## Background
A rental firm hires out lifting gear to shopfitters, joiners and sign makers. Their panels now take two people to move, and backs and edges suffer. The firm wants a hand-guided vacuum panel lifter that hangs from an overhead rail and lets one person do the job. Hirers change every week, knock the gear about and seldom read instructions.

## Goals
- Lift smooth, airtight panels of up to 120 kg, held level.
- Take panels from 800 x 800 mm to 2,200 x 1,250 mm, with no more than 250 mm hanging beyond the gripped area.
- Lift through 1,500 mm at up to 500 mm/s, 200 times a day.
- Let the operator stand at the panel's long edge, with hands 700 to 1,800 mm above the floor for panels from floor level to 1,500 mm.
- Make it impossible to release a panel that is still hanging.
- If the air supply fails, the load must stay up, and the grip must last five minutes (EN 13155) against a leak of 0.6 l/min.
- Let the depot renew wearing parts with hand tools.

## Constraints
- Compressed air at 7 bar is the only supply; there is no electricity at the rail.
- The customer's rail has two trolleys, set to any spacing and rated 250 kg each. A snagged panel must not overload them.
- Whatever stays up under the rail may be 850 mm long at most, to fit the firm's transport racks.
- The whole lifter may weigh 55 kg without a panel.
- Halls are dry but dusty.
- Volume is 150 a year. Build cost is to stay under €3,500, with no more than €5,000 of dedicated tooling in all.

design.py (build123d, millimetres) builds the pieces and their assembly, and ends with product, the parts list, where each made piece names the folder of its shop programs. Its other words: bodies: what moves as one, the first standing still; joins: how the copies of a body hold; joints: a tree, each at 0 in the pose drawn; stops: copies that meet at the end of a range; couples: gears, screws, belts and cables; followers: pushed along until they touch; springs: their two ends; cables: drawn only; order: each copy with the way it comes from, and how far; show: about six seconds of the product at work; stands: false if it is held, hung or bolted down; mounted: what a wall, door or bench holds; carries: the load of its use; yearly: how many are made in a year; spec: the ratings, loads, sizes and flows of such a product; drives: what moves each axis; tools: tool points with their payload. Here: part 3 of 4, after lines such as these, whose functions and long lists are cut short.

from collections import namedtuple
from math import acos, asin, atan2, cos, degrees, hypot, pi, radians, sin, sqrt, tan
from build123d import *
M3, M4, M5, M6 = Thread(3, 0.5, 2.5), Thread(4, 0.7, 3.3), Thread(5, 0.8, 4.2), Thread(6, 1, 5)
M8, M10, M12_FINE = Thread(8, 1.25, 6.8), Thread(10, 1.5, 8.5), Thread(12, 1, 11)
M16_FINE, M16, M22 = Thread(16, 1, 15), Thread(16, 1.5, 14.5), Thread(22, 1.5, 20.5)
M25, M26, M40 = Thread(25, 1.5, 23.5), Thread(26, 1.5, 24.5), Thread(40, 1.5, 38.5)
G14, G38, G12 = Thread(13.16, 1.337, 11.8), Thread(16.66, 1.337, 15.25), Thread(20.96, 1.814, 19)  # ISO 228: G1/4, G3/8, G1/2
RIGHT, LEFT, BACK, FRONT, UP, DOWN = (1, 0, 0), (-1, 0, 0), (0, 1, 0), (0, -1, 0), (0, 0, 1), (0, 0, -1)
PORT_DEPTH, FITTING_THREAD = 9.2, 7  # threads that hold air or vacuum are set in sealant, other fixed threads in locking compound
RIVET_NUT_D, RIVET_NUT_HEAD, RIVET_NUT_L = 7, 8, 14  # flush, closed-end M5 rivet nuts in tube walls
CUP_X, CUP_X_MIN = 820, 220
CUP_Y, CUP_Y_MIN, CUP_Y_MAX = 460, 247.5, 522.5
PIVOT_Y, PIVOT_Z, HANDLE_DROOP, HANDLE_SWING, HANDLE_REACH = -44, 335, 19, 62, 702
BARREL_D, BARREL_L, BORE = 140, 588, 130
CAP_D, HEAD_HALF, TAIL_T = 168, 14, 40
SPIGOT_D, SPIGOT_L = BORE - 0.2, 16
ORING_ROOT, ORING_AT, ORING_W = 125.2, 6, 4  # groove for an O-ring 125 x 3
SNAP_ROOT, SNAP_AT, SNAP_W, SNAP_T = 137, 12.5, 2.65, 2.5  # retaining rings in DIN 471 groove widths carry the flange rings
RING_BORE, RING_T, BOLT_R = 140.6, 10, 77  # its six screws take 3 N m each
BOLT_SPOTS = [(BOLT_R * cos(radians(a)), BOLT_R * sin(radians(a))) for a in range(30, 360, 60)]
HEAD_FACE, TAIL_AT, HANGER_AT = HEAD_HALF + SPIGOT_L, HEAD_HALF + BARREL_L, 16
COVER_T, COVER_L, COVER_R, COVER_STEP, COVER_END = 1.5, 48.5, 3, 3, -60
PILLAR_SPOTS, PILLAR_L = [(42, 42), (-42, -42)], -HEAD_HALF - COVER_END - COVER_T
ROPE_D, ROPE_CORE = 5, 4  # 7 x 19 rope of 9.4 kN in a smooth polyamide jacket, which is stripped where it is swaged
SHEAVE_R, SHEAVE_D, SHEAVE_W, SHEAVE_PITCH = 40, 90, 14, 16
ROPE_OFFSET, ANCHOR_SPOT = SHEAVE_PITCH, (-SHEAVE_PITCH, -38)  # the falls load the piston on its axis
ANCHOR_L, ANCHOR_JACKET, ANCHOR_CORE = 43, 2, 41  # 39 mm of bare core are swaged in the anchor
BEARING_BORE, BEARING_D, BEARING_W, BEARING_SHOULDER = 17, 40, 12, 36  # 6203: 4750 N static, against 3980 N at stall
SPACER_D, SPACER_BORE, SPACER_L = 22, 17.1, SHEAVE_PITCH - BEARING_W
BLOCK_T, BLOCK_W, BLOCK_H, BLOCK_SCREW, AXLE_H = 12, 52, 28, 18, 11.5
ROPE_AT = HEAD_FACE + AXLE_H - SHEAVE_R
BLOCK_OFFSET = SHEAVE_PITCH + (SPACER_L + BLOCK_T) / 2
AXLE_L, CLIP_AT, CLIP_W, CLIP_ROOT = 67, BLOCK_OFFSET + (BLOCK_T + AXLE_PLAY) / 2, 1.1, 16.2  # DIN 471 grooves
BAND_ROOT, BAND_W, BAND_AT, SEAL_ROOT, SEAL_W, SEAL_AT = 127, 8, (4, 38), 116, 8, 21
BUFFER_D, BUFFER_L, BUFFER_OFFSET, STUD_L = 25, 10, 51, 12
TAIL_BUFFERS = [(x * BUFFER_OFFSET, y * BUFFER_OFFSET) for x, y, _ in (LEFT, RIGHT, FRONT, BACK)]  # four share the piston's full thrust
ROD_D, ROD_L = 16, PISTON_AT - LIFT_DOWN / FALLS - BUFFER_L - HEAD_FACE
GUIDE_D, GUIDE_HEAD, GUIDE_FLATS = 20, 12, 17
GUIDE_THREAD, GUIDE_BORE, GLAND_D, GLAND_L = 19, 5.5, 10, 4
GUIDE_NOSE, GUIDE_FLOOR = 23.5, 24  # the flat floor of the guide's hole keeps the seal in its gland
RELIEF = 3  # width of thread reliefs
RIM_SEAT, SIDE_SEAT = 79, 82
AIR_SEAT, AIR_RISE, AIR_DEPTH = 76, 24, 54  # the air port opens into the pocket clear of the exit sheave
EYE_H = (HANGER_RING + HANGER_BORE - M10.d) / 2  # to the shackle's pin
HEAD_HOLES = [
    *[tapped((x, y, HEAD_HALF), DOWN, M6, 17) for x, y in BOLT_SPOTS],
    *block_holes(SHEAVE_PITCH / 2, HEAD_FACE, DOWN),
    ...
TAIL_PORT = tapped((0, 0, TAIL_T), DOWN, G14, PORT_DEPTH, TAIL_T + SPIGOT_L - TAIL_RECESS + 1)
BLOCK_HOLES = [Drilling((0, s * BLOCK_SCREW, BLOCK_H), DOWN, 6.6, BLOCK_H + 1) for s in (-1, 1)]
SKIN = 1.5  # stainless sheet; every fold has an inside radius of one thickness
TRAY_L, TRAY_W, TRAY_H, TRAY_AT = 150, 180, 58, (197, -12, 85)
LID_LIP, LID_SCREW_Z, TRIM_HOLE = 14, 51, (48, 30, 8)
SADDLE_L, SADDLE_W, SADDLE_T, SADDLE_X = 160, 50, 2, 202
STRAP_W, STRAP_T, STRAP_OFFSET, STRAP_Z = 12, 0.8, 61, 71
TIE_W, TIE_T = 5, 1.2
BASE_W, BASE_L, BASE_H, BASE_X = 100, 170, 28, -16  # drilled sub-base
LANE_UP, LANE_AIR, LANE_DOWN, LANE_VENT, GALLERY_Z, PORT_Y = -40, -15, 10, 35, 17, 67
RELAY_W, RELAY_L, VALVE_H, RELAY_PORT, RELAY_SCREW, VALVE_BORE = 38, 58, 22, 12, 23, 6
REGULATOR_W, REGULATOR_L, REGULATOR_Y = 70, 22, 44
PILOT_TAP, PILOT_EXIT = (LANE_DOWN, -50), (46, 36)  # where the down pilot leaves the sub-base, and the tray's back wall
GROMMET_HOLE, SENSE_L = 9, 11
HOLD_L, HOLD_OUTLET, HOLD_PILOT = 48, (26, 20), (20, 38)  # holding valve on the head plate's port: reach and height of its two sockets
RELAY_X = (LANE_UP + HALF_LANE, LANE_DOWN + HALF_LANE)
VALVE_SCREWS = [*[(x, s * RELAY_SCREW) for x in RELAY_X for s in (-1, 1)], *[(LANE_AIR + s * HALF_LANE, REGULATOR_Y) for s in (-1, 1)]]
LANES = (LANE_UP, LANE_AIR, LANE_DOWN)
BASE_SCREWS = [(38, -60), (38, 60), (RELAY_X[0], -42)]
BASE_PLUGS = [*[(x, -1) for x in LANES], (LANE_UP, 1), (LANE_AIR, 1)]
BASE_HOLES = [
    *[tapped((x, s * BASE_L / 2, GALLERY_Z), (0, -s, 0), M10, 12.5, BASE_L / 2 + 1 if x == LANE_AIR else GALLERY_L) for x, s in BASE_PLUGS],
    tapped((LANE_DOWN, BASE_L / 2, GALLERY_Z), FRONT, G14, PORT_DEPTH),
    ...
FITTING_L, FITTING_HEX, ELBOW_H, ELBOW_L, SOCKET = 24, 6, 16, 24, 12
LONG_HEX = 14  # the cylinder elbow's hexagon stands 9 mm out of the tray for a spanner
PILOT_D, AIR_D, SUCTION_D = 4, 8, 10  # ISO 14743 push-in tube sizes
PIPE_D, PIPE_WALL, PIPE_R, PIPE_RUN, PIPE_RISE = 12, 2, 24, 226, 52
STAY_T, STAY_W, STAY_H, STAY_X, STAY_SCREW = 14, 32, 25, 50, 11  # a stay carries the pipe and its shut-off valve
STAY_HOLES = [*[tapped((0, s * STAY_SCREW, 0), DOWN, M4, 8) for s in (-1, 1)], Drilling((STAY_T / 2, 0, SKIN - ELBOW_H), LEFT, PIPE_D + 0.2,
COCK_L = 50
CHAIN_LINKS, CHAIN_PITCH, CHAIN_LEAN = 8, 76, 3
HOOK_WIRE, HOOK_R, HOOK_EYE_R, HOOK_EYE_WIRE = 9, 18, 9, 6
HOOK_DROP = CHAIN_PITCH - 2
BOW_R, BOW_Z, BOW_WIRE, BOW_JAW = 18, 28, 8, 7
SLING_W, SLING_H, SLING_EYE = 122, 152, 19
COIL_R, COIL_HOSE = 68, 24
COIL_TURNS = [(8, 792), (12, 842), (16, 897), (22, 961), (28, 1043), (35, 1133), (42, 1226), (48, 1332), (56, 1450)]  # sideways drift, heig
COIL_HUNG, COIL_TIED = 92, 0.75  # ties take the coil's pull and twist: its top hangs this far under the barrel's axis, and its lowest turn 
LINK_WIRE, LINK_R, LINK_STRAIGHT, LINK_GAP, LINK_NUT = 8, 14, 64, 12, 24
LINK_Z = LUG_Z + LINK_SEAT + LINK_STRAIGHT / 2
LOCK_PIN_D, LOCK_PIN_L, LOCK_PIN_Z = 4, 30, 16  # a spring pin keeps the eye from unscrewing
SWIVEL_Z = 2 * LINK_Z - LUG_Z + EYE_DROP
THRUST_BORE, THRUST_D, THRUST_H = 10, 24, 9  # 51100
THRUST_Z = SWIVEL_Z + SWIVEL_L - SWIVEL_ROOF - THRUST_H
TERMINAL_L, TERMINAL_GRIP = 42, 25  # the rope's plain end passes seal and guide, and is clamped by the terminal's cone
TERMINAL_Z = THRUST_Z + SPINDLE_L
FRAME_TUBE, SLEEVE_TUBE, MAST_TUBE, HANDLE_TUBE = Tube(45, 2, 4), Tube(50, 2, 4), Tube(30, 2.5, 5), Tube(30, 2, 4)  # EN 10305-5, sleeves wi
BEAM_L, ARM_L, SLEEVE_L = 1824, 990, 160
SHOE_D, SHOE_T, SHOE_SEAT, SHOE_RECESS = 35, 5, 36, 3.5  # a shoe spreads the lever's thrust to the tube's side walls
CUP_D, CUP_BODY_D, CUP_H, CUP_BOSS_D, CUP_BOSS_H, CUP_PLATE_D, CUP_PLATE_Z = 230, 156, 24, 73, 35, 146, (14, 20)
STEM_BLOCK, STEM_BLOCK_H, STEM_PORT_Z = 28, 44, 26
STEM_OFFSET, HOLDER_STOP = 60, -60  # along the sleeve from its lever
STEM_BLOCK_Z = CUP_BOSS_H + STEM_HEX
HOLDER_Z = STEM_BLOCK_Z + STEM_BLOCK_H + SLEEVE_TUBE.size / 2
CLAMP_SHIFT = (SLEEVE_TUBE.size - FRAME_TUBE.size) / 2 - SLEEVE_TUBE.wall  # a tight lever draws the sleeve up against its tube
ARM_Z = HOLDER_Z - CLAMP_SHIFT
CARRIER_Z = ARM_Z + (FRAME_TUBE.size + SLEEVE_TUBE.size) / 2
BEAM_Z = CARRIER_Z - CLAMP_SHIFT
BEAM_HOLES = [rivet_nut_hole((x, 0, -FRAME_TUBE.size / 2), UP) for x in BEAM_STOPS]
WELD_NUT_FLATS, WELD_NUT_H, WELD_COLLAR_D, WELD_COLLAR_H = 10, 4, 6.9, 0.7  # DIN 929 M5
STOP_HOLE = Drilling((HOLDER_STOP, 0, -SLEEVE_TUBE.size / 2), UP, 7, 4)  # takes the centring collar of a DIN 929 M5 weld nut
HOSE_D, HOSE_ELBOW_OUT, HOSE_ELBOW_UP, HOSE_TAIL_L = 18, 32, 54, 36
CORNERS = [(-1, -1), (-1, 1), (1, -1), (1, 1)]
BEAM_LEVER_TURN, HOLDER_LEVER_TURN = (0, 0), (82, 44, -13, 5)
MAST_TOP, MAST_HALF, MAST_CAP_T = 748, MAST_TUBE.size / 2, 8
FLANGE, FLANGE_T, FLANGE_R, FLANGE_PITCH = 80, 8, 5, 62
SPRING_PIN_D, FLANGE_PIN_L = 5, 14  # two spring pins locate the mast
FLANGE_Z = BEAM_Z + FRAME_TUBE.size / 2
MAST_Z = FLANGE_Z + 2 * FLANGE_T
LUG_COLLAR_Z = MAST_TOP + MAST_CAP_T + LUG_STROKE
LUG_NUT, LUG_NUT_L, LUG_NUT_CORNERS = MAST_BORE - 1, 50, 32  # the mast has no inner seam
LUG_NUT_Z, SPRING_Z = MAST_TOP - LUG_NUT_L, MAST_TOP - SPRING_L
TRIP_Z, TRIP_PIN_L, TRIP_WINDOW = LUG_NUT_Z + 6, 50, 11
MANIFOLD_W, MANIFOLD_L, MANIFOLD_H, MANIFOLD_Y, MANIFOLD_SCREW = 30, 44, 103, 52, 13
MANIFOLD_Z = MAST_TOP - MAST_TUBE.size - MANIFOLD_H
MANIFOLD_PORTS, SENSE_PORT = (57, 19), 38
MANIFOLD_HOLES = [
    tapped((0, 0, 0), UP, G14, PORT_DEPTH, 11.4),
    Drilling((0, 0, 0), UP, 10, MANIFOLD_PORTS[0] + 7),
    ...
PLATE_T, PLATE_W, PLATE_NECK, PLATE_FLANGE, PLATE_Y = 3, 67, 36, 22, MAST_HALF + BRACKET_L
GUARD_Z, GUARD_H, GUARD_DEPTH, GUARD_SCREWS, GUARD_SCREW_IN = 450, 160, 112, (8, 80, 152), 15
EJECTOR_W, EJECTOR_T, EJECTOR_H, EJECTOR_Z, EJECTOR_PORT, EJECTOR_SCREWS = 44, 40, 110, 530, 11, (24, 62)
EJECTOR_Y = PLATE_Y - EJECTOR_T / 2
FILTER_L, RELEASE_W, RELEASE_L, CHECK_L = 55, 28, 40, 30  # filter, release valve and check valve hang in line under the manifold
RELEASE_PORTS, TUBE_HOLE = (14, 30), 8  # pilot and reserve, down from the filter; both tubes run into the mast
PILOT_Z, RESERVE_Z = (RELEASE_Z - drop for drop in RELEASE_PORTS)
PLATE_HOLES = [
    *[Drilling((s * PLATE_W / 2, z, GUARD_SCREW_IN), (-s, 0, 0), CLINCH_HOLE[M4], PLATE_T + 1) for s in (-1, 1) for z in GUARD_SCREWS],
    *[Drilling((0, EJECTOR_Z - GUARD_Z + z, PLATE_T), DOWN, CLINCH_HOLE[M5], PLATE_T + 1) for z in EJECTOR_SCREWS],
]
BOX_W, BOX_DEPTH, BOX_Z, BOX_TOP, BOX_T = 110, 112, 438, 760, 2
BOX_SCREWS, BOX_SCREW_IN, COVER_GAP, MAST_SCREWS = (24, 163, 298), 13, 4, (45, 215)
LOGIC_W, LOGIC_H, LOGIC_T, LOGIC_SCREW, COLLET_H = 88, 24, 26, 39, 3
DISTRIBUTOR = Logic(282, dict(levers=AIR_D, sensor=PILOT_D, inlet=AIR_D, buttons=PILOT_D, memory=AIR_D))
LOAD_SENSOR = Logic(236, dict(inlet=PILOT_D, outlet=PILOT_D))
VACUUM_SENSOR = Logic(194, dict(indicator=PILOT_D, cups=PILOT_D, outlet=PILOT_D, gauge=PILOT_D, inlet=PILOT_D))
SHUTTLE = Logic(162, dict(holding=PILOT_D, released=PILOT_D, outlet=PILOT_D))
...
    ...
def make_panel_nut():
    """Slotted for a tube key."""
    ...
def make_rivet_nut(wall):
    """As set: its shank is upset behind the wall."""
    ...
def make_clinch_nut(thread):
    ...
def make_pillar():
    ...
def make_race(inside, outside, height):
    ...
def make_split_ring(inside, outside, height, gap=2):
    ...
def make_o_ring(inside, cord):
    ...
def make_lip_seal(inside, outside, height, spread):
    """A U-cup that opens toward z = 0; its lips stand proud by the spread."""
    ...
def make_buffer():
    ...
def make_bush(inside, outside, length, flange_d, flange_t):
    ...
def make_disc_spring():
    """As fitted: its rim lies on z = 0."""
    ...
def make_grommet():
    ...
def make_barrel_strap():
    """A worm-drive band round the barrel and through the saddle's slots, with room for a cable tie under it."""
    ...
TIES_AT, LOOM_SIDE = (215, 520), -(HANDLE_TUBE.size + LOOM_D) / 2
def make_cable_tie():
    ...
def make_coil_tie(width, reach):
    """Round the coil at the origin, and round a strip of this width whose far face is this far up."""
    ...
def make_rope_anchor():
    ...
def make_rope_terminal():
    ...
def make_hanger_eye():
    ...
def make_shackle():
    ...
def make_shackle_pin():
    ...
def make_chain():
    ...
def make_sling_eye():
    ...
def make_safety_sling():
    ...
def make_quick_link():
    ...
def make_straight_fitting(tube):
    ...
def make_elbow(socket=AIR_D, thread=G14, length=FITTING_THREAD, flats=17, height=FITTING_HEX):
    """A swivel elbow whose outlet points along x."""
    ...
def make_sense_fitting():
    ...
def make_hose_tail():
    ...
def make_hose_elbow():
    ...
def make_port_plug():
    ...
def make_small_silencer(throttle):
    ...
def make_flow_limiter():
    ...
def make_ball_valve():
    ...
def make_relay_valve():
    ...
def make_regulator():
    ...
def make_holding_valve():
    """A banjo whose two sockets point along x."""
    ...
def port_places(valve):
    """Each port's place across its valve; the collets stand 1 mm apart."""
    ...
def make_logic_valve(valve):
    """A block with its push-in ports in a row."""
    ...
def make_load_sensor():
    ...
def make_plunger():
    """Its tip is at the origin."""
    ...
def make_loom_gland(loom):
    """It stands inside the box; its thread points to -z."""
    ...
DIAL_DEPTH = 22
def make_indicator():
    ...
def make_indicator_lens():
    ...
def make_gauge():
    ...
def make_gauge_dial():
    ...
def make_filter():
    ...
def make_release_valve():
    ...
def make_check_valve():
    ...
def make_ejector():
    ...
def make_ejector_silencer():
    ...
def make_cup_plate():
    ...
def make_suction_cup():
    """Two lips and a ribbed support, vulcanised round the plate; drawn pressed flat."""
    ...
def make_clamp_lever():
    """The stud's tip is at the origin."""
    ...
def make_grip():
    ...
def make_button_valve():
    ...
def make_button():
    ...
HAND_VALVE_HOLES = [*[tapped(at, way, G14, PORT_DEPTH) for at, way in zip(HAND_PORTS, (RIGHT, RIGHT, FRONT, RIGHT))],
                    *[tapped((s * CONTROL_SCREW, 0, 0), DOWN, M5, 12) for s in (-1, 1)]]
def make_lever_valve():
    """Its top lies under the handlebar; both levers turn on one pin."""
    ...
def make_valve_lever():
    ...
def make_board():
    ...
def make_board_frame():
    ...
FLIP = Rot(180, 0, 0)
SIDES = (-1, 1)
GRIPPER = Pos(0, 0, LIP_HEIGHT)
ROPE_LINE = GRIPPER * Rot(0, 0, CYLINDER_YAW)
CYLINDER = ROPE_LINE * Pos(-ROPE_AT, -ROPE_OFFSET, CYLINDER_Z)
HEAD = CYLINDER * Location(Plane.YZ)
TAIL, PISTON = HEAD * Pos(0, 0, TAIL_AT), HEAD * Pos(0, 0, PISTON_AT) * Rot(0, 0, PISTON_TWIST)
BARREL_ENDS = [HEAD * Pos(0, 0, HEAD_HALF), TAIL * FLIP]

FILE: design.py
TACKLE = [HEAD * Pos(SHEAVE_PITCH / 2, 0, HEAD_FACE), PISTON * FLIP]
AXLES = [place * Pos(0, 0, AXLE_H) * Rot(0, 90, 0) for place in TACKLE]
SHEAVES = [axle * Pos(0, 0, s * SHEAVE_PITCH / 2) for axle in AXLES for s in SIDES]
BLOCKS = [place * Pos(s * BLOCK_OFFSET, 0, 0) for place in TACKLE for s in SIDES]
BUFFERS = [*[HEAD * Pos(s * BUFFER_OFFSET, 0, HEAD_FACE + ROD_L) for s in SIDES], *[TAIL * Pos(x, y, -SPIGOT_L) * FLIP for x, y in TAIL_BUFFERS]]
GUIDE = CYLINDER * facing((ROPE_AT, ROPE_OFFSET, -RIM_SEAT), DOWN, RIGHT)
ANCHOR = HEAD * Pos(*ANCHOR_SPOT, -HEAD_HALF) * FLIP
SLING_SEAT = CYLINDER * facing((0, -SIDE_SEAT, 0), FRONT, RIGHT)
HANGERS = [CYLINDER * Pos(x, ROPE_OFFSET, RIM_SEAT) for x in (ROPE_AT, TAIL_AT + HANGER_AT)]
SHACKLES = [hanger * Pos(0, 0, EYE_H) * Rot(0, 0, turn) for hanger, turn in zip(HANGERS, (0, 180))]
CHAINS = [place * Pos(0, 0, BOW_Z) * Rot(0, -CHAIN_LEAN, 0) * Pos(0, 0, BOW_R - (BOW_WIRE + HOOK_WIRE) / 2 + HOOK_DROP) for place in SHACKLES]
TRAY = CYLINDER * Pos(*TRAY_AT)
BASE = TRAY * Pos(BASE_X, 0, SKIN)
INLET = BASE * facing((LANE_AIR, PORT_Y, 0), DOWN, RIGHT)
PIPE = BASE * Pos(LANE_AIR + ELBOW_L - SOCKET, PORT_Y, -ELBOW_H)
STAY = TRAY * Pos(STAY_X, PORT_Y, 0)
COCK = PIPE * Pos(PIPE_RUN, 0, PIPE_RISE)
CYLINDER_ELBOW = BASE * facing((LANE_DOWN, BASE_L / 2, GALLERY_Z), BACK, LEFT)
HOLDING_VALVE = CYLINDER * facing((0, AIR_SEAT, AIR_RISE), BACK, UP)
COIL_TOP = CYLINDER * facing((SADDLE_X - STRAP_OFFSET, 0, -COIL_HUNG), FRONT, RIGHT)
COIL_FITTINGS = [BASE * facing((x, -PORT_Y, 0), DOWN, RIGHT) for x in LANES]

BEAM = GRIPPER * Pos(0, 0, BEAM_Z)
ARMS = [GRIPPER * Pos(s * CUP_X, 0, ARM_Z) * Rot(0, 0, 90) for s in SIDES]
CUPS = [GRIPPER * Pos(s * CUP_X, t * CUP_Y, 0) for s, t in CORNERS]
CARRIERS = [GRIPPER * Pos(s * CUP_X, 0, CARRIER_Z) for s in SIDES]
HOLDERS = [GRIPPER * Pos(s * CUP_X, t * (CUP_Y - STEM_OFFSET), HOLDER_Z) * Rot(0, 0, 90 * t) for s, t in CORNERS]
LEVERS = [Pos(sleeve.position) * Pos(0, 0, FRAME_TUBE.size / 2 - CLAMP_SHIFT + SHOE_T) * Rot(0, 0, turn)
          for sleeve, turn in zip(CARRIERS + HOLDERS, BEAM_LEVER_TURN + HOLDER_LEVER_TURN)]
CUP_ELBOWS, CUP_PLUGS = ([cup * facing((side * s * STEM_BLOCK / 2, 0, STEM_BLOCK_Z + STEM_PORT_Z), (side * s, 0, 0), UP)
                          for cup, (s, _) in zip(CUPS, CORNERS)] for side in SIDES)
FLANGE_BOLTS = [GRIPPER * Pos(s * FLANGE_PITCH / 2, t * FLANGE_PITCH / 2, 0) for s, t in CORNERS]

MAST = GRIPPER * facing((0, 0, MAST_Z), FRONT, UP)
PLATE = GRIPPER * facing((0, PLATE_Y + PLATE_T, GUARD_Z), FRONT, RIGHT)
MANIFOLD, EJECTOR = GRIPPER * Pos(0, MANIFOLD_Y, MANIFOLD_Z), GRIPPER * Pos(0, EJECTOR_Y, EJECTOR_Z)
HOSE_TAILS = [MANIFOLD * facing((s * MANIFOLD_W / 2, 0, MANIFOLD_PORTS[t > 0]), (s, 0, 0), BACK) for s, t in CORNERS]
RELEASE_VALVE = MANIFOLD * FLIP * Pos(0, 0, FILTER_L)
SUCTION_ELBOW = RELEASE_VALVE * Pos(0, 0, RELEASE_L + CHECK_L) * Rot(0, 0, -90)
SENSE_FITTINGS = [MANIFOLD * facing((-MANIFOLD_W / 2, 0, SENSE_PORT), LEFT, BACK), *[RELEASE_VALVE * facing((0, RELEASE_W / 2, z), BACK, RIGHT) for z in RELEASE_PORTS],
                  GRIPPER * Pos(0, 0, FLANGE_Z + FLANGE_T), BASE * Pos(*PILOT_TAP, BASE_H)]
EJECTOR_FITTINGS = [EJECTOR * Pos(s * EJECTOR_PORT, 0, 0) * FLIP for s in (1, -1)]
BOX = GRIPPER * facing((0, -MAST_HALF, BOX_Z), FRONT, RIGHT)
LID = GRIPPER * facing((0, -MAST_HALF, BOX_TOP), DOWN, RIGHT)
LID_ELBOWS = [LID * Pos(x, y, 0) * FLIP * Rot(0, 0, turn) for (x, y), turn in zip(BULKHEADS, (35, 55, 80))]
GLANDS = [BOX * facing((x, BOX_T, out), BACK, RIGHT) for x, out in LOOM_SPOTS]
GROMMETS = [BOX * Pos(GROMMET_X, GROMMET_Z, -1.5), TRAY * facing((PILOT_EXIT[0], TRAY_W / 2 + 1.5, PILOT_EXIT[1]), FRONT, RIGHT)]
LOGIC = [BOX * Pos(0, valve.z, BOX_T) for valve in LOGIC_VALVES]
LUG = GRIPPER * Pos(0, 0, LUG_COLLAR_Z)
PLUNGER = GRIPPER * Pos(0, -MAST_HALF - BOX_T - LOGIC_T / 2, TRIP_Z - SPRING_PIN_D / 2)
COIL_FOOT = GRIPPER * Location(Plane(TIED_AT, TIED_ACROSS, TIED_ACROSS.cross(Vector(DOWN))))
INDICATOR, GAUGE = BOX * Pos(0, INDICATOR_Z, BOX_DEPTH), BOX * Pos(0, GAUGE_Z, BOX_DEPTH)

CLAMPS = [GRIPPER * facing((0, MAST_HALF + CLAMP_WEB, FORK_Z + s * CLAMP_OFFSET), FRONT, RIGHT) for s in SIDES]
PINS = [GRIPPER * facing((0, y, z), RIGHT, BACK) for y, z in PIN_SPOTS]
BOSS_ENDS = [PINS[0] * turn * Pos(0, 0, BOSS_L / 2) for turn in (FLIP, Pos())]
DISC_SEATS = [end * Pos(0, 0, FRICTION_T + PRESSURE_T) for end in BOSS_ENDS]
DISC_SPRINGS = [DISC_SEATS[0], DISC_SEATS[0] * Pos(0, 0, 2 * DISC_H) * FLIP, DISC_SEATS[1]]
HANDLE = GRIPPER * Pos(0, PIVOT_Y, PIVOT_Z) * Rot(HANDLE_DROOP, 0, 0)
BAR = HANDLE * Pos(0, -HANDLE_REACH, 0) * Rot(-HANDLE_DROOP - CONTROL_TILT, 0, 0)
BAR_SLEEVE = BAR * facing((0, 0, 0), RIGHT, UP)
BAR_BUSHES = [BAR_SLEEVE * turn * Pos(0, 0, BAR_SLEEVE_L / 2) for turn in (FLIP, Pos())]
BUTTON_PANEL = BAR * facing((BUTTON_X, -BUTTON_BOX_NOSE, -BAR_SEAT), BACK, RIGHT)
BUTTON_SHELL = BAR * Pos(BUTTON_X, -BUTTON_BOX_NOSE, -BAR_SEAT - BUTTON_BOX_H)
CHIN_SCREWS = [BUTTON_SHELL * Location(CHIN) * Pos(s * CHIN_SCREW, 0, 0) for s in SIDES]
BUTTONS = [BUTTON_PANEL * Pos(s * BUTTON_PITCH / 2, BUTTON_DROP, 0) * FLIP for s in SIDES]

LEVER_VALVE = BAR * Pos(LEVER_VALVE_X, 0, -BAR_SEAT)
HAND_LEVERS = [LEVER_VALVE * Pos(HAND_LEVER_X, HAND_LEVER_Y, -z) for z in HAND_LEVER_DROPS]
HAND_FITTINGS = [LEVER_VALVE * facing(h.at, -Vector(h.way), UP) for h in HAND_VALVE_HOLES[:4]]
BOARD = GRIPPER * Pos(*BOARD_AT, 0)


def seated(place, hole, under=0):
    """The place of a screw or fitting in this hole, over a sheet of this thickness."""
    return place * facing(hole.at, -Vector(hole.way)) * Pos(0, 0, under)


def behind(place, hole, sheet):
    """The place of a nut at the far side of this hole through a sheet."""
    return place * facing(hole.at, hole.way) * Pos(0, 0, sheet)


if __name__ == "__main__":
    from functools import cache

    @cache
    def the(make, *sizes):
        return make(*sizes)

    assembly = Compound(children=[
        HEAD * make_head_plate(),  # Head plate-1
        BARREL_ENDS[0] * make_barrel(),  # Barrel-1
        TAIL * make_tail_cap(),  # Tail cap-1
        *[end * Pos(0, 0, SNAP_AT + SNAP_T) * the(make_flange_ring) for end in BARREL_ENDS],  # Flange ring
        *[end * Pos(0, 0, SNAP_AT) * the(make_split_ring, SNAP_ROOT, 146, SNAP_T) for end in BARREL_ENDS],  # Retaining ring
        *[end * Pos(0, 0, ORING_AT + ORING_W / 2) * the(make_o_ring, 125, 3) for end in BARREL_ENDS],  # Cap O-ring
        *[end * Pos(x, y, SNAP_AT + SNAP_T + RING_T) * the(make_cap_screw, 6, 40) for end in BARREL_ENDS for x, y in BOLT_SPOTS],  # Cap screw
        PISTON * make_piston(),  # Piston-1
        PISTON * Pos(0, 0, SEAL_AT + 0.2) * make_lip_seal(SEAL_ROOT, BORE, SEAL_W - 0.2, 0.4),  # Piston seal-1
        *[PISTON * Pos(0, 0, z + 0.1) * the(make_split_ring, BAND_ROOT, BORE - 0.08, BAND_W - 0.2) for z in BAND_AT],  # Guide band
        *[place * the(make_axle_block) for place in BLOCKS],  # Axle block
        *[seated(place, h) * the(make_cap_screw, 6, 40) for place in BLOCKS for h in BLOCK_HOLES],  # Block screw
        *[axle * the(make_sheave_axle) for axle in AXLES],  # Sheave axle
        *[place * the(make_sheave) for place in SHEAVES],  # Sheave
        *[place * Pos(0, 0, -BEARING_W / 2) * the(make_ring, BEARING_BORE, 24.4, BEARING_W) for place in SHEAVES],  # Bearing inner ring
        *[place * Pos(0, 0, -BEARING_W / 2) * the(make_race, 24.6, BEARING_D, BEARING_W) for place in SHEAVES],  # Bearing outer ring
        *[axle * Pos(0, 0, k * SHEAVE_PITCH - SPACER_L / 2) * the(make_sheave_spacer) for axle in AXLES for k in (-1, 0, 1)],  # Sheave spacer
        *[axle * turn * Pos(0, 0, CLIP_AT + 0.05) * the(make_split_ring, CLIP_ROOT, 21, 1) for axle in AXLES for turn in (FLIP, Pos())],  # Circlip
        *[HEAD * Pos(s * BUFFER_OFFSET, 0, HEAD_FACE) * the(make_stop_rod) for s in SIDES],  # Stop rod
        *[place * the(make_buffer) for place in BUFFERS],  # Buffer
        GUIDE * make_rope_guide(),  # Rope guide-1
        GUIDE * Pos(0, 0, -GUIDE_NOSE) * make_lip_seal(ROPE_D + 0.2, GLAND_D, GLAND_L, 0.2),  # Rope seal-1
        ANCHOR * make_rope_anchor(),  # Rope anchor-1
        *[HEAD * Pos(x, y, -HEAD_HALF) * FLIP * the(make_pillar) for x, y in PILLAR_SPOTS],  # Cover pillar
        HEAD * Pos(0, 0, COVER_END) * make_head_cover(),  # Head cover-1
        *[HEAD * Pos(x, y, COVER_END) * FLIP * the(make_button_screw, 5, 10) for x, y in PILLAR_SPOTS],  # Head cover screw
        seated(TAIL, TAIL_PORT) * make_flow_limiter(),  # Flow limiter-1
        SLING_SEAT * make_sling_eye(),  # Sling eye-1
        SLING_SEAT * make_nut(M10.d, 16, 5),  # Sling nut-1
        CYLINDER * Pos(0, -SIDE_SEAT - SLING_EYE, -2.2 - SLING_H / 2) * make_safety_sling(),  # Safety wire-1
        *[place * the(make_hanger_eye) for place in HANGERS],  # Hanger eye
        *[place * the(make_shackle) for place in SHACKLES],  # Shackle
        *[place * facing((BOW_JAW + BOW_WIRE, 0, 0), RIGHT, UP) * the(make_shackle_pin) for place in SHACKLES],  # Shackle pin
        *[place * the(make_chain) for place in CHAINS],  # Chain
        CYLINDER * facing((SADDLE_X, 0, TRAY_AT[2]), DOWN, BACK) * make_saddle(),  # Saddle-1
        *[HEAD * Pos(0, 0, SADDLE_X + s * STRAP_OFFSET) * Rot(0, 90 + 90 * s, 0) * the(make_barrel_strap) for s in SIDES],  # Barrel strap
        COIL_TOP * make_coil_tie(STRAP_W + 0.2, COIL_HUNG - BARREL_D / 2 - TIE_T),  # Upper coil tie-1
        TRAY * make_valve_tray(),  # Valve tray-1
        TRAY * facing((0, 0, TRAY_H + SKIN), DOWN, BACK) * make_valve_lid(),  # Valve lid-1
        *[TRAY * facing((0, s * (TRAY_W / 2 - SKIN), LID_SCREW_Z), (0, -s, 0)) * the(make_clinch_nut, M4) for s in SIDES],  # Lid nut
        *[TRAY * facing((0, s * (TRAY_W / 2 + SKIN), LID_SCREW_Z), (0, s, 0)) * the(make_button_screw, 4, 8) for s in SIDES],  # Lid screw
        BASE * make_sub_base(),  # Sub-base-1
        *[BASE * Pos(x, y, -SKIN) * FLIP * the(make_button_screw, 5, 10) for x, y in BASE_SCREWS],  # Base screw
        *[seated(BASE, h) * the(make_set_screw, 10, 10) for h in BASE_HOLES[:len(BASE_PLUGS)]],  # Gallery plug
        BASE * Pos(RELAY_X[0], 0, BASE_H) * the(make_relay_valve),  # Fill valve-1
        BASE * Pos(RELAY_X[1], 0, BASE_H) * the(make_relay_valve),  # Vent valve-1
        BASE * Pos(LANE_AIR, REGULATOR_Y, BASE_H) * make_regulator(),  # Pressure regulator-1
        HOLDING_VALVE * make_holding_valve(),  # Holding valve-1
        *[BASE * Pos(x, y, BASE_H + VALVE_H) * the(make_cap_screw, 4, 30) for x, y in VALVE_SCREWS],  # Valve screw
        BASE * facing((BASE_W / 2, 0, GALLERY_Z), RIGHT) * make_small_silencer(True),  # Vent silencer-1
        INLET * make_elbow(PIPE_D),  # Inlet elbow-1
        STAY * make_pipe_stay(),  # Pipe stay-1
        *[seated(STAY, h, SKIN) * the(make_button_screw, 4, 8) for h in STAY_HOLES[:2]],  # Stay screw
        PIPE * make_supply_pipe(),  # Supply pipe-1
        COCK * make_ball_valve(),  # Shut-off valve-1
        CYLINDER_ELBOW * make_elbow(height=LONG_HEX),  # Cylinder elbow-1
        *[place * the(make_straight_fitting, AIR_D) for place in COIL_FITTINGS + EJECTOR_FITTINGS[1:] + HAND_FITTINGS[:3]],  # Push-in fitting
        EJECTOR_FITTINGS[0] * make_straight_fitting(SUCTION_D),  # Suction fitting-1
        GRIPPER * Pos(0, 0, TERMINAL_Z) * make_rope_terminal(),  # Rope terminal-1
        GRIPPER * Pos(0, 0, THRUST_Z) * make_swivel_spindle(),  # Swivel spindle-1
        GRIPPER * Pos(0, 0, THRUST_Z) * make_race(THRUST_BORE, THRUST_D - 0.2, THRUST_H / 2),  # Thrust shaft race-1
        GRIPPER * Pos(0, 0, THRUST_Z + THRUST_H / 2) * make_race(THRUST_BORE + 1, THRUST_D, THRUST_H / 2),  # Thrust housing race-1
        GRIPPER * Pos(0, 0, SWIVEL_Z) * make_swivel_housing(),  # Swivel housing-1
        GRIPPER * Pos(0, 0, SWIVEL_Z) * make_swivel_eye(),  # Swivel eye-1
        GRIPPER * facing((-LOCK_PIN_L / 2, 0, SWIVEL_Z + LOCK_PIN_Z), RIGHT) * make_split_ring(2.4, LOCK_PIN_D, LOCK_PIN_L, 0.4),  # Lock pin-1
        GRIPPER * Pos(0, 0, LINK_Z) * make_quick_link(),  # Quick link-1
        GRIPPER * Pos(LINK_R, 0, LINK_Z - LINK_NUT / 2) * make_nut(LINK_WIRE, 12, LINK_NUT),  # Link nut-1
        BEAM * make_main_beam(),  # Main beam-1
        *[arm * the(make_cross_arm) for arm in ARMS],  # Cross arm
        *[tube * facing((s * length / 2, 0, 0), (s, 0, 0), BACK) * the(make_end_cap) for tube, length in zip([BEAM, *ARMS], (BEAM_L, ARM_L, ARM_L)) for s in SIDES],  # End cap
        *[place * the(make_beam_sleeve) for place in CARRIERS],  # Beam sleeve
        *[place * the(make_holder_sleeve) for place in HOLDERS],  # Holder sleeve
        *[place * Pos(0, 0, SLEEVE_TUBE.size / 2) * the(make_lever_pad) for place in CARRIERS + HOLDERS],  # Lever pad
        *[place * Pos(0, 0, -SHOE_T) * the(make_clamp_shoe) for place in LEVERS],  # Clamp shoe
        *[place * the(make_clamp_lever) for place in LEVERS],  # Clamp lever
        *[seated(BEAM, h) * the(make_rivet_nut, FRAME_TUBE.wall) for h in BEAM_HOLES],  # Beam rivet nut
        *[seated(BEAM, h) * the(make_cap_screw, 5, 12) for h in BEAM_HOLES],  # Beam stop screw
        *[seated(place, STOP_HOLE) * the(make_weld_nut) for place in HOLDERS],  # Weld nut
        *[seated(place, STOP_HOLE, WELD_NUT_H) * the(make_cap_screw, 5, 10) for place in HOLDERS],  # Holder stop screw
        *[cup * Pos(0, 0, STEM_BLOCK_Z) * Rot(0, 0, 90) * the(make_stem_block) for cup in CUPS],  # Stem block
        *[cup * Pos(0, 0, CUP_BOSS_H) * the(make_cup_stem) for cup in CUPS],  # Cup stem
        *[cup * the(make_cup_plate) for cup in CUPS],  # Cup plate
        *[cup * the(make_suction_cup) for cup in CUPS],  # Suction cup
        *[place * the(make_hose_elbow) for place in CUP_ELBOWS],  # Hose elbow
        *[place * the(make_port_plug) for place in CUP_PLUGS],  # Port plug
        GRIPPER * Pos(0, 0, FLANGE_Z) * make_beam_flange(),  # Beam flange-1
        GRIPPER * Pos(0, 0, FLANGE_Z + FLANGE_T) * make_mast_flange(),  # Mast flange-1
        *[GRIPPER * Pos(0, s * FLANGE_PITCH / 2, FLANGE_Z + FLANGE_T - FLANGE_PIN_L / 2) * the(make_split_ring, 3, SPRING_PIN_D, FLANGE_PIN_L, 0.4) for s in SIDES],  # Flange pin
        *[place * Pos(0, 0, MAST_Z) * the(make_cap_screw, 8, 16) for place in FLANGE_BOLTS],  # Flange bolt
        MAST * make_mast(),  # Mast-1
        *[seated(MAST, h) * the(make_rivet_nut, MAST_TUBE.wall) for h in MAST_HOLES],  # Mast rivet nut
        GRIPPER * Pos(0, 0, MAST_TOP) * make_mast_cap(),  # Mast cap-1
        LUG * make_lifting_lug(),  # Lifting lug-1
        GRIPPER * Pos(0, 0, LUG_NUT_Z) * make_lug_nut(),  # Lug nut-1
        GRIPPER * Pos(0, 0, SPRING_Z) * make_lug_spring(),  # Lug spring-1
        GRIPPER * facing((0, LUG_NUT / 2 - 0.5, TRIP_Z), FRONT, UP) * make_split_ring(3, SPRING_PIN_D, TRIP_PIN_L, 0.4),  # Trip pin-1
        GRIPPER * Pos(0, MAST_HALF, MAST_TOP - MAST_HALF) * Rot(0, 0, 90) * make_top_bracket(),  # Top bracket-1
        PLATE * make_ejector_plate(),  # Ejector plate-1
        *[behind(PLATE, h, PLATE_T) * the(make_clinch_nut, M4) for h in PLATE_HOLES[:6]],  # Ejector cover nut
        *[behind(PLATE, h, PLATE_T) * the(make_clinch_nut, M5) for h in PLATE_HOLES[6:]],  # Ejector nut
        *[GRIPPER * facing((s * (PLATE_W / 2 + SKIN), PLATE_Y, GUARD_Z + GUARD_H / 2), (-s, 0, 0), FRONT) * the(make_ejector_cover) for s in SIDES],  # Ejector cover
        *[seated(PLATE, h, SKIN) * the(make_button_screw, 4, 8) for h in PLATE_HOLES[:6]],  # Ejector cover screw
        MANIFOLD * make_vacuum_manifold(),  # Vacuum manifold-1
        *[seated(MANIFOLD, h, MAST_TUBE.wall) * the(make_cap_screw, 6, 12) for h in MANIFOLD_HOLES[-2:]],  # Manifold screw
        *[place * the(make_hose_tail) for place in HOSE_TAILS],  # Hose tail
        *[place * the(make_sense_fitting) for place in SENSE_FITTINGS],  # Sense fitting
        MANIFOLD * FLIP * make_filter(),  # Vacuum filter-1
        RELEASE_VALVE * make_release_valve(),  # Release valve-1
        RELEASE_VALVE * Pos(0, 0, RELEASE_L) * make_check_valve(),  # Check valve-1
        SUCTION_ELBOW * make_elbow(SUCTION_D),  # Suction elbow-1
        EJECTOR * make_ejector(),  # Ejector-1
        EJECTOR * Pos(0, 0, EJECTOR_H) * make_ejector_silencer(),  # Ejector silencer-1
        *[EJECTOR * facing((0, -EJECTOR_T / 2, z), FRONT) * the(make_cap_screw, 5, 45) for z in EJECTOR_SCREWS],  # Ejector screw
        BOX * make_box_back(),  # Box back-1
        *[behind(BOX, h, BOX_T) * the(make_clinch_nut, M4) for h in BACK_HOLES],  # Box nut
        LID * make_box_lid(),  # Box lid-1
        BOX * Pos(0, 0, BOX_DEPTH) * Rot(0, 180, 0) * make_box_cover(),  # Box cover-1
        *[BOX * Pos(0, z, BOX_T) * the(make_button_screw, 5, 12) for z in MAST_SCREWS],  # Box screw
        *[seated(BOX, h, SKIN) * the(make_button_screw, 4, 6) for h in BACK_HOLES[:6]],  # Box cover screw
        *[place * the(make_grommet) for place in GROMMETS],  # Grommet
        LOGIC[0] * make_logic_valve(DISTRIBUTOR),  # Air distributor-1
        LOGIC[1] * make_load_sensor(),  # Load-sensing valve-1
        PLUNGER * make_plunger(),  # Load-sensing plunger-1
        LOGIC[2] * make_logic_valve(VACUUM_SENSOR),  # Vacuum-sensing valve-1
        LOGIC[3] * make_logic_valve(SHUTTLE),  # Shuttle valve-1
        LOGIC[4] * make_logic_valve(GATE),  # Up gate-1
        LOGIC[5] * make_logic_valve(MEMORY),  # Memory valve-1
        *[valve * Pos(s * LOGIC_SCREW, 0, LOGIC_T) * the(make_cap_screw, 4, 30) for valve in LOGIC for s in SIDES],  # Logic screw
        *[place * the(make_elbow, AIR_D, M16_FINE, 14, 19) for place in LID_ELBOWS],  # Bulkhead elbow
        *[LID * Pos(x, y, BOX_T) * the(make_nut, M16_FINE.d, 19, 4) for x, y in BULKHEADS],  # Bulkhead nut
        COIL_FOOT * make_coil_tie(TIE_PITCH - TIE_T - 0.8, TIED_AT.Z - BOX_TOP + BOX_T),  # Lower coil tie-1
        *[place * the(make_loom_gland, LOOM_D) for place in GLANDS[::2]],  # Loom gland
        GLANDS[1] * make_loom_gland(BUNDLE_D),  # Lever gland-1
        *[place * FLIP * Pos(0, 0, BOX_T) * the(make_nut, M25.d, 29, 5) for place in GLANDS],  # Gland nut
        INDICATOR * make_indicator(),  # Indicator-1
        INDICATOR * Pos(0, 0, 10) * make_indicator_lens(),  # Indicator lens-1
        *[place * FLIP * Pos(0, 0, SKIN) * the(make_panel_nut) for place in [INDICATOR, *BUTTONS]],  # Panel nut
        GAUGE * make_gauge(),  # Gauge-1
        GAUGE * Pos(0, 0, 2) * make_gauge_dial(),  # Gauge dial-1
        GAUGE * FLIP * Pos(0, 0, SKIN) * make_nut(M40.d, 46, 5),  # Gauge nut-1
        GRIPPER * facing((0, -MAST_HALF, FORK_Z), FRONT, RIGHT) * make_hinge_fork(),  # Hinge fork-1
        *[place * the(make_clamp_block) for place in CLAMPS],  # Clamp block
        *[place * Pos(s * CLAMP_SCREW, 0, 0) * FLIP * the(make_cap_screw, 6, 45) for place in CLAMPS for s in SIDES],  # Fork screw
        PINS[0] * make_pivot_pin(),  # Pivot pin-1
        *[place * the(make_cross_pin) for place in PINS[1:]],  # Cross pin
        *[seated(place, h) * the(make_button_screw, 8, 12) for place in PINS for h in PIN_HOLES],  # Pin screw
        *[place * the(make_disc_spring) for place in DISC_SPRINGS],  # Disc spring
        *[PINS[0] * Pos(0, 0, s * (BOSS_L / 2 + FRICTION_T + PRESSURE_T / 2) - PRESSURE_T / 2) * the(make_pressure_plate) for s in SIDES],  # Pressure plate
        *[end * the(make_ring, PIN_HOLE + 0.5, FRICTION_D, FRICTION_T) for end in BOSS_ENDS],  # Friction washer
        *[end * Pos(0, 0, -BUSH_L - 0.5) * the(make_ring, PIN_HOLE, BOSS_BORE + 0.04, BUSH_L) for end in BOSS_ENDS],  # Hinge bush
        PINS[0] * make_pivot_boss(),  # Pivot boss-1
        HANDLE * facing((0, 0, 0), RIGHT, FRONT) * make_handle_arm(),  # Handle arm-1
        HANDLE * Pos(0, -LOWER_STOP, -HANDLE_TUBE.size / 2 - STOP_PAD_T) * make_stop_pad(),  # Stop pad-1
        *[HANDLE * facing((0, -along, 0), FRONT, RIGHT) * the(make_cable_tie) for along in TIES_AT],  # Cable tie
        BAR_SLEEVE * make_bar_sleeve(),  # Bar sleeve-1
        *[place * the(make_bush, BAR_D + 0.12, BAR_BUSH_D + 0.08, BAR_BUSH_L, BAR_SLEEVE_D, BAR_BUSH_FLANGE) for place in BAR_BUSHES],  # Bar bush
        BAR * make_handlebar(),  # Handlebar-1
        *[seated(BAR_SLEEVE, h) * the(make_button_screw, 4, 10) for h in BAR_SLEEVE_HOLES],  # Handlebar screw
        *[BAR * facing((s * (BAR_L / 2 + 4 - GRIP_L), 0, 0), (s, 0, 0)) * the(make_grip) for s in SIDES],  # Grip
        BUTTON_PANEL * make_button_panel(),  # Button panel-1
        BUTTON_SHELL * make_button_shell(),  # Button shell-1
        *[place * FLIP * Pos(0, 0, 2 * SKIN) * the(make_clinch_nut, M3) for place in CHIN_SCREWS],  # Chin nut
        *[place * the(make_button_screw, 3, 6) for place in CHIN_SCREWS],  # Chin screw
        *[BAR * Pos(x, 0, -BAR_SEAT - SKIN) * FLIP * the(make_clinch_nut, M5) for x in BAR_SCREWS[:2]],  # Button box nut
        *[seated(BAR, h) * the(make_button_screw, 5, 30) for h in BAR_HOLES[:2]],  # Button box screw
        *[place * the(make_button_valve) for place in BUTTONS],  # Button valve
        BUTTONS[0] * the(make_button),  # Release button-1
        BUTTONS[1] * the(make_button),  # Grip button-1
        LEVER_VALVE * make_lever_valve(),  # Lever valve-1
        HAND_FITTINGS[3] * make_small_silencer(False),  # Lever silencer-1
        HAND_LEVERS[0] * the(make_valve_lever),  # Up lever-1
        HAND_LEVERS[1] * the(make_valve_lever),  # Down lever-1
        *[seated(BAR, h) * the(make_button_screw, 5, 35) for h in BAR_HOLES[2:4]],  # Lever valve screw
        BOARD * make_board(),  # Board-1
        BOARD * make_board_frame(),  # Board frame-1
    ])


# ================================================================ rope, hoses and tubes
def point(place, *at):
    return [round(v, 3) for v in (place * Pos(*at)).position]

def shift(place, *by):
    return [round(v, 5) for v in (place * Pos(*by)).position - place.position]


def toward(place, way):
    return shift(place, *Vector(way).normalized())


def via(body, place, at, way):
    return [body, point(place, *at), toward(place, way)]


def laid(body, place, corners, radius):
    """A run of straights and bends through these corners."""
    corners = [Vector(c) for c in corners]
    ways = [(b - a).normalized() for a, b in zip(corners, corners[1:])]
    run = [via(body, place, corners[0], ways[0])]
    for corner, a, b in zip(corners[1:], ways, ways[1:]):
        back = radius * tan(radians(a.get_angle(b)) / 2)
        run += [via(body, place, corner - a * back, a), via(body, place, corner + b * back, b)]
    return run + [via(body, place, corners[-1], ways[-1])]


def draped(first, spots, last):
    """A smooth run between two ends through (body, place, point) spots."""
    points = [first[1], *[point(place, *at) for _, place, at in spots], last[1]]
    ways = [(Vector(b) - Vector(a)).normalized() for a, b in zip(points, points[1:])]
    return [first, *[[spot[0], at, toward(Pos(), a + b)] for spot, at, a, b in zip(spots, points[1:], ways, ways[1:])], last]


def hose(d, finish, through):
    return {"d": d, "finish": finish, "through": through}


def leaves(body, fitting, length=FITTING_L):
    return via(body, fitting, (0, 0, length), UP)


def enters(body, fitting, length=FITTING_L):
    return via(body, fitting, (0, 0, length), DOWN)


def round_sheave(body, x, start, end):
    place, axle = (PISTON, -AXLE_H) if body == "piston" else (HEAD, HEAD_FACE + AXLE_H)
    return [via(body, place, (x, SHEAVE_R * sin(radians(a)), axle + SHEAVE_R * cos(radians(a))), (0, cos(radians(a)), -sin(radians(a))))
            for a in range(start, end + 1, 45)]


ROPE = [
    enters("cylinder", ANCHOR, ANCHOR_JACKET - 1),
    via("cylinder", HEAD, (*ANCHOR_SPOT, HEAD_FACE), UP),
    *round_sheave("piston", -SHEAVE_PITCH / 2, -90, 90),
    *round_sheave("cylinder", 0, 90, 270),
    *round_sheave("piston", SHEAVE_PITCH / 2, -90, 90),
    *round_sheave("cylinder", ROPE_OFFSET, 90, 180),
    leaves("cylinder", GUIDE, GUIDE_HEAD),
    enters("swivel", GRIPPER, TERMINAL_Z + TERMINAL_L),
]
ROPE_CORES = [[leaves("cylinder", ANCHOR, z - 1) for z in (ANCHOR_JACKET, ANCHOR_CORE)],
              [enters("swivel", GRIPPER, TERMINAL_Z + TERMINAL_L - depth) for depth in (0, TERMINAL_GRIP - 1)]]

BLACK_TUBE, RED_TUBE, COIL_RED, CLEAR_HOSE = "black rubber", "#e8483f plastic", "#b02a3a plastic", "#b8bcd4 plastic"
CUFF_MOUTH, CUFF_WAY = Vector(152, -88, -24), (-1, 0, -1)
SHEATH_MOUTH = via("cylinder", CYLINDER, (118, -85, -46), (-1, 0, -0.25))
WRAP_MOUTH, WRAP_WAY = Vector(52, -22, 780), (-0.6, -0.8, 0)
HOSE_BOWS = [  # each hose has 30 mm or more to spare at the widest setting
    [(-192, 47, 606), (-400, -75, 461), (-618, -205, 241)],
    [(-212, 57, 567), (-391, 65, 448), (-685, 264, 275)],
    [(232, 29, 618), (505, -111, 356), (758, -320, 212)],
    [(254, 55, 554), (385, 84, 435), (579, 171, 310)],
]
COIL_STEPS, COIL_CARRIED = 8, 3  # points a turn; turns that ride on the gripper


def coil_turn(n):
    """One turn of the coil, which opens out toward the top under its own weight."""
    shares = [k / COIL_STEPS for k in range(COIL_STEPS, COIL_STEPS // 2 - 1 if n == COIL_CARRIED else 0, -1)]
    return [via("gripper" if n < COIL_CARRIED else "cylinder", ROPE_LINE, *on_coil(n, share)) for share in shares]


COIL = [via("cylinder", COIL_TOP, (0, 0, 0), (-0.1, -0.1, 1)), *[spot for n in range(len(COIL_TURNS) - 2, -1, -1) for spot in coil_turn(n)][3:-1]]
BEND_RATIO = 3.2
PILOT_X, PILOT_LOW, PILOT_HIGH = PILOT_EXIT[0] - BASE_X, PILOT_EXIT[1] - SKIN, TRAY_H - SKIN - 3
AIR_LINES = [
    hose(13, BLACK_TUBE, [leaves("cylinder", COCK, COCK_L - SOCKET), via("cylinder", COCK, (22, 0, 150), (0.3, 0, 1)), via("cylinder", COCK, (185, 0, 710), (0.28, 0, 1))]),
    hose(AIR_D, BLACK_TUBE, [via("cylinder", CYLINDER_ELBOW, (ELBOW_L, 0, ELBOW_H + LONG_HEX - FITTING_HEX), RIGHT),
                             via("cylinder", HOLDING_VALVE, (HOLD_OUTLET[0], 0, HOLD_OUTLET[1]), LEFT)]),
    hose(PILOT_D, BLACK_TUBE, [  # the down pilot opens the holding valve
        *laid("cylinder", BASE, [(*PILOT_TAP, BASE_H + SENSE_L), (*PILOT_TAP, PILOT_HIGH), (PILOT_X, PILOT_TAP[1], PILOT_HIGH), (PILOT_X, 0, PILOT_HIGH),
                                 (PILOT_X, REGULATOR_Y, PILOT_LOW), (PILOT_X, TRAY_W / 2 + 3, PILOT_LOW)], BEND_RATIO * PILOT_D),
        via("cylinder", BASE, (20, 130, PILOT_LOW), LEFT), via("cylinder", HOLDING_VALVE, (HOLD_PILOT[0], 0, HOLD_PILOT[1]), LEFT)]),
    *[hose(AIR_D, finish, [leaves("cylinder", fitting), via("cylinder", CYLINDER, CUFF_MOUTH + (5.7 * k, 0, -5.7 * k), (-1 - 0.3 * k, 0, -1))])
      for k, fitting, finish in zip((-1, 0, 1), COIL_FITTINGS, (BLACK_TUBE, RED_TUBE, BLACK_TUBE))],
    hose(COIL_HOSE + 1, BLACK_TUBE, [via("cylinder", CYLINDER, CUFF_MOUTH, CUFF_WAY), SHEATH_MOUTH]),
    hose(COIL_HOSE, COIL_RED, draped(SHEATH_MOUTH, [("cylinder", CYLINDER, at) for at in ((26, -77, -70), (-34, -1, -105), (11, 84, -102), (115, 64, -93))],
                                     COIL[0]) + COIL[1:-2]),
    hose(18, BLACK_TUBE, [*COIL[-3:], via("gripper", GRIPPER, WRAP_MOUTH, WRAP_WAY)]),
    *[hose(AIR_D, BLACK_TUBE, [via("gripper", GRIPPER, WRAP_MOUTH + (3.2 * k, -2.4 * k, 4.6 - 7 * abs(k)), WRAP_WAY), via("gripper", elbow, (ELBOW_L, 0, ELBOW_H), LEFT)])
      for k, elbow in zip((-1, 0, 1), LID_ELBOWS)],
]
IN_GLANDS, UNDER_GLANDS = ([enters("gripper", gland, z) for gland in GLANDS] for z in (LOOM_GLAND_L, -LOOM_GLAND_THREAD))
FEED_MOUTH = enters("gripper", EJECTOR_FITTINGS[1], FITTING_L + 15)
VACUUM_LINES = [
    *[hose(HOSE_D, CLEAR_HOSE, draped(leaves("gripper", tail, HOSE_TAIL_L),
                                      [(body, GRIPPER, at) for body, at in zip(("gripper", "gripper", f"holder {k + 1}"), bow)],
                                      via(f"holder {k + 1}", elbow, (HOSE_ELBOW_UP, 0, HOSE_ELBOW_OUT), LEFT)))
      for k, (tail, elbow, bow) in enumerate(zip(HOSE_TAILS, CUP_ELBOWS, HOSE_BOWS))],
    hose(SUCTION_D, BLACK_TUBE, [via("gripper", SUCTION_ELBOW, (ELBOW_L, 0, ELBOW_H), RIGHT), enters("gripper", EJECTOR_FITTINGS[0])]),
    hose(LOOM_D, BLACK_TUBE, [IN_GLANDS[2], *draped(UNDER_GLANDS[2], [("gripper", GRIPPER, (22, 12, 392)), ("gripper", GRIPPER, (-1, 93, 445))], FEED_MOUTH)]),
    hose(AIR_D, BLACK_TUBE, [FEED_MOUTH, enters("gripper", EJECTOR_FITTINGS[1])]),  # the ejector's feed leaves its sleeve
    hose(PILOT_D, "black plastic", laid("gripper", GRIPPER, [(0, MANIFOLD_Y - RELEASE_W / 2 - SENSE_L, RESERVE_Z), (0, 5, RESERVE_Z), (0, 0, MAST_Z + 60),
                                                             (0, 0, FLANGE_Z + FLANGE_T + SENSE_L)], BEND_RATIO * PILOT_D)),  # down the mast to the reserve
]
LOOM_MOUTH, LOOM_WAY = Vector(36, -385, 132), (0, -0.55, -0.85)
HANDLE_LINES = [
    hose(LOOM_D, BLACK_TUBE, [
        IN_GLANDS[0],
        *draped(UNDER_GLANDS[0], [("gripper", GRIPPER, (-72, -65, 356)), ("handle", GRIPPER, (-75, -135, 286))],
                via("handle", HANDLE, (LOOM_SIDE, -TIES_AT[0], 0), FRONT)),
        via("handle", HANDLE, (LOOM_SIDE - 1, -sum(TIES_AT) / 2, 10), FRONT),
        *draped(via("handle", HANDLE, (LOOM_SIDE, -TIES_AT[1], 0), FRONT), [("handle", GRIPPER, (-47, -581, 129)), ("handle", GRIPPER, (-94, -612, 48))],
                via("handle", BUTTON_PANEL, (0, BUTTON_DROP, BUTTON_BOX_L - 4), DOWN))]),
    *[hose(PILOT_D, "black plastic", [via("handle", BUTTON_PANEL, (s * start, BUTTON_DROP, BUTTON_BOX_L - 4), DOWN),
                                      via("handle", BUTTON_PANEL, (s * (BUTTON_PITCH / 2 + port), BUTTON_DROP, BUTTON_L), DOWN)])
      for s in SIDES for start, port in ((0, -BUTTON_PORT), (PILOT_D, BUTTON_PORT))],  # a push-in Y in the sleeve's end feeds both valves
    hose(SHEATH_D, BLACK_TUBE, draped(UNDER_GLANDS[1], [("gripper", GRIPPER, (36, -140, 340)), ("handle", GRIPPER, (36, -300, 230))],
                                      via("handle", GRIPPER, LOOM_MOUTH, LOOM_WAY))),
    *[hose(AIR_D, BLACK_TUBE, draped(via("handle", GRIPPER, LOOM_MOUTH + (7 * k, 0, 0), LOOM_WAY), [("handle", GRIPPER, at) for at in sag], enters("handle", fitting)))
      for k, fitting, sag in zip((-1, 0, 1), HAND_FITTINGS, ([(10, -480, 55), (-10, -634, 66)], [(25, -470, 40), (0, -624, 42)], [(70, -500, 38)]))],
]

# Ports in the control box: across, up from its floor, out from the mast.
Port = namedtuple("Port", "at way d")


def port(valve, name):
    return Port(Vector(port_places(valve)[name], valve.z, BOX_T + LOGIC_T + COLLET_H), Vector(UP), valve.ports[name])


def through_gland(k, d, count):
    (x, out), spread = LOOM_SPOTS[k], 0.6 * d * (count > 1)
    return [Port(Vector(x + spread * cos(a), BOX_T - LOOM_GLAND_THREAD, out + spread * sin(a)), Vector(BACK), d) for a in (pi / 2 + 2 * pi * n / count for n in range(count))]


def pilot(a, b, leads, *loop, finish="black plastic"):
    """A tube that leaves each port straight for its lead, and turns at the corners of the loop."""
    corners = [a.at, a.at + a.way * leads[0], *loop, *[b.at + b.way * lead for lead in leads[1:]], b.at]
    return hose(a.d, finish, laid("gripper", BOX, corners, BEND_RATIO * a.d))


COIL_UP, COIL_AIR, COIL_DOWN = (Port(Vector(x, BOX_TOP - BOX_Z - 14, out), Vector(FRONT), AIR_D) for x, out in BULKHEADS)
BUTTON_AIR, RED_SIGNAL, GREEN_SIGNAL = through_gland(0, PILOT_D, 3)
LEVER_AIR, UP_SIGNAL, DOWN_SIGNAL = through_gland(1, AIR_D, 3)
EJECTOR_AIR, = through_gland(2, AIR_D, 1)
TO_INDICATOR, TO_GAUGE = (Port(Vector(0, z, BOX_DEPTH - DIAL_DEPTH), Vector(DOWN), PILOT_D) for z in (INDICATOR_Z, GAUGE_Z))
TO_RELEASE_VALVE = Port(Vector(0, PILOT_Z - BOX_Z, SENSE_L + RELEASE_W / 2 - MANIFOLD_Y - MAST_HALF), Vector(UP), PILOT_D)
FROM_CUPS = Port(Vector(GROMMET_X, GROMMET_Z, -3), Vector(UP), PILOT_D)
SENSE_LOOP = [(-70, 38, 654), (-108, 24, 686), (-82, 24, 728), (-46, 26, 700), (-40, 14, 662)]
PILOT_LINES = [
    pilot(COIL_AIR, port(DISTRIBUTOR, "inlet"), [COIL_AIR.at.Y - DISTRIBUTOR.z]),
    pilot(port(DISTRIBUTOR, "buttons"), BUTTON_AIR, [32, 48], (21, 46, 87)),
    pilot(port(DISTRIBUTOR, "sensor"), port(VACUUM_SENSOR, "inlet"), [45, 11]),
    pilot(port(DISTRIBUTOR, "memory"), port(MEMORY, "inlet"), [44, 27]),
    pilot(port(DISTRIBUTOR, "levers"), LEVER_AIR, [30, 76]),
    pilot(GREEN_SIGNAL, port(MEMORY, "grip"), [55, 22]),
    pilot(port(MEMORY, "ejector"), EJECTOR_AIR, [83, 55]),
    pilot(RED_SIGNAL, port(LOAD_SENSOR, "inlet"), [207, 69]),  # red passes only while the rope is slack
    pilot(port(LOAD_SENSOR, "outlet"), port(MEMORY, "reset"), [14, 46]),
    pilot(port(MEMORY, "vent"), TO_RELEASE_VALVE, [10, 93]),  # the cups stay open to the air until green is pressed
    hose(PILOT_D, "white plastic", draped(leaves("gripper", SENSE_FITTINGS[0], SENSE_L), [("gripper", GRIPPER, at) for at in SENSE_LOOP],
                                          via("gripper", BOX, FROM_CUPS.at, UP))),
    pilot(FROM_CUPS, port(VACUUM_SENSOR, "cups"), [64, 27], finish="white plastic"),
    pilot(port(VACUUM_SENSOR, "gauge"), TO_GAUGE, [63, 28], (-45, 89, 98)),  # two loops of slack let the cover come off
    pilot(port(VACUUM_SENSOR, "indicator"), TO_INDICATOR, [18, 20], (31, 135, 62), (39, 235, 39)),
    pilot(port(VACUUM_SENSOR, "outlet"), port(SHUTTLE, "holding"), [15, 18]),  # the up gate opens if the vacuum is good
    pilot(port(MEMORY, "released"), port(SHUTTLE, "released"), [9, 48]),  # or if the cups are open to the air
    pilot(port(SHUTTLE, "outlet"), port(GATE, "pilot"), [10, 27]),
    pilot(UP_SIGNAL, port(GATE, "inlet"), [48, 32]),
    pilot(port(GATE, "outlet"), COIL_UP, [45, 64]),
    pilot(DOWN_SIGNAL, COIL_DOWN, [78, 48]),
]


# ================================================================ product
def copies(name, first, last=None):
    """Copies 1 to first, or first to last."""
    return [f"{name}-{k}" for k in (range(first, last + 1) if last else range(1, first + 1))]


def put(names, way=None, travel=60, place=Pos(), **more):
    step = {"put": [names] if isinstance(names, str) else names, **more}
    return {**step, "from": toward(place, way), "travel": travel} if way else step


def group(name, *steps):
    return {"group": name, "steps": list(steps)}


def joint(name, kind, on, place, way, span=None, moves=None, **more):
    return {"name": name, "type": kind, "on": on, "moves": moves or name, "at": point(place, 0, 0, 0), "axis": toward(place, way),
            **({"range": span} if span else {}), **more}


def thread_at(thread, start, end, male=True):
    start, end = ([0, 0, v] if isinstance(v, (int, float)) else list(v) for v in (start, end))
    return {"male": male, "d": thread.d, "pitch": thread.pitch, "from": start, "to": end}


def threads_of(holes):
    return [thread_at(h.thread, h.at, Vector(h.at) + Vector(h.way) * h.length, False) for h in holes if h.thread]


def made(names, material, finish, **more):
    return {name: {"folder": name.lower().replace(" ", "_").replace("-", "_"), "material": material, "finish": finish, **more} for name in names.split(", ")}


def standard(names, size):
    return {name: {"bought": size, **({"finish": ZINC} if size.startswith("ISO") else {})} for name in names.split(", ")}


def unit(name, material, finish, grams, *threads, **more):
    return {"bought": name, "material": material, "finish": finish, "grams": grams, **({"threads": list(threads)} if threads else {}), **more}


ALUMINIUM, TUBE_STEEL, MILD_STEEL, STAINLESS, BRASS = "aluminium 6061-T6", "structural steel S355", "mild steel S235", "stainless steel 304", "brass CW617N"
RED, BLACK, NICKEL, ZINC, BRUSHED = "#e5201c paint", "#17181a paint", "chrome", "zinc steel", "stainless steel"  # RAL 3020
STUB = thread_at(G14, 0, -FITTING_THREAD)
CUP = "flat suction cup 230 mm, NBR on an aluminium plate, G1/2"
QUICK_LINK = "long quick link 8 mm, 700 kg"
DIAL = "vacuum gauge 40 mm, panel mount, 0 to -100 kPa"
LAMP = "pneumatic indicator 22 mm, green"
BUTTON_VALVE = "push-button valve 3/2, 22 mm, spring return, 10 bar"
HAND_UNIT = "twin proportional lever valve G1/4, spring return, 10 bar"
THRUST = "thrust ball bearing 51100, 10 x 24 x 9"
LOAD_VALVE = "plunger valve 3/2, normally closed, spring return, 4 mm stroke, 10 bar"
RIVET_NUT = unit("closed-end blind rivet nut M5 x 14, small countersunk head with seal", "cold-heading steel C10C", ZINC, 2, thread_at(M5, -5, 1 - RIVET_NUT_L, False), set=True)

PIECES = {
    **made("Head plate", ALUMINIUM, BLACK, threads=threads_of(HEAD_HOLES)),
    **made("Tail cap, Flange ring", ALUMINIUM, BLACK),
    **made("Head cover", "aluminium 1050-H14", BLACK),
    **made("Barrel, Handlebar", "aluminium 6063-T6", "aluminium"),
    **made("Piston, Axle block, Sheave, Sub-base, Pipe stay, Vacuum manifold", ALUMINIUM, "aluminium"),
    **made("Stop rod", ALUMINIUM, "aluminium", threads=[thread_at(M8, -RELIEF, -STUD_L)]),
    **made("Rope guide", "acetal (POM)", "black plastic", threads=[thread_at(M16, -RELIEF, -GUIDE_THREAD)]),
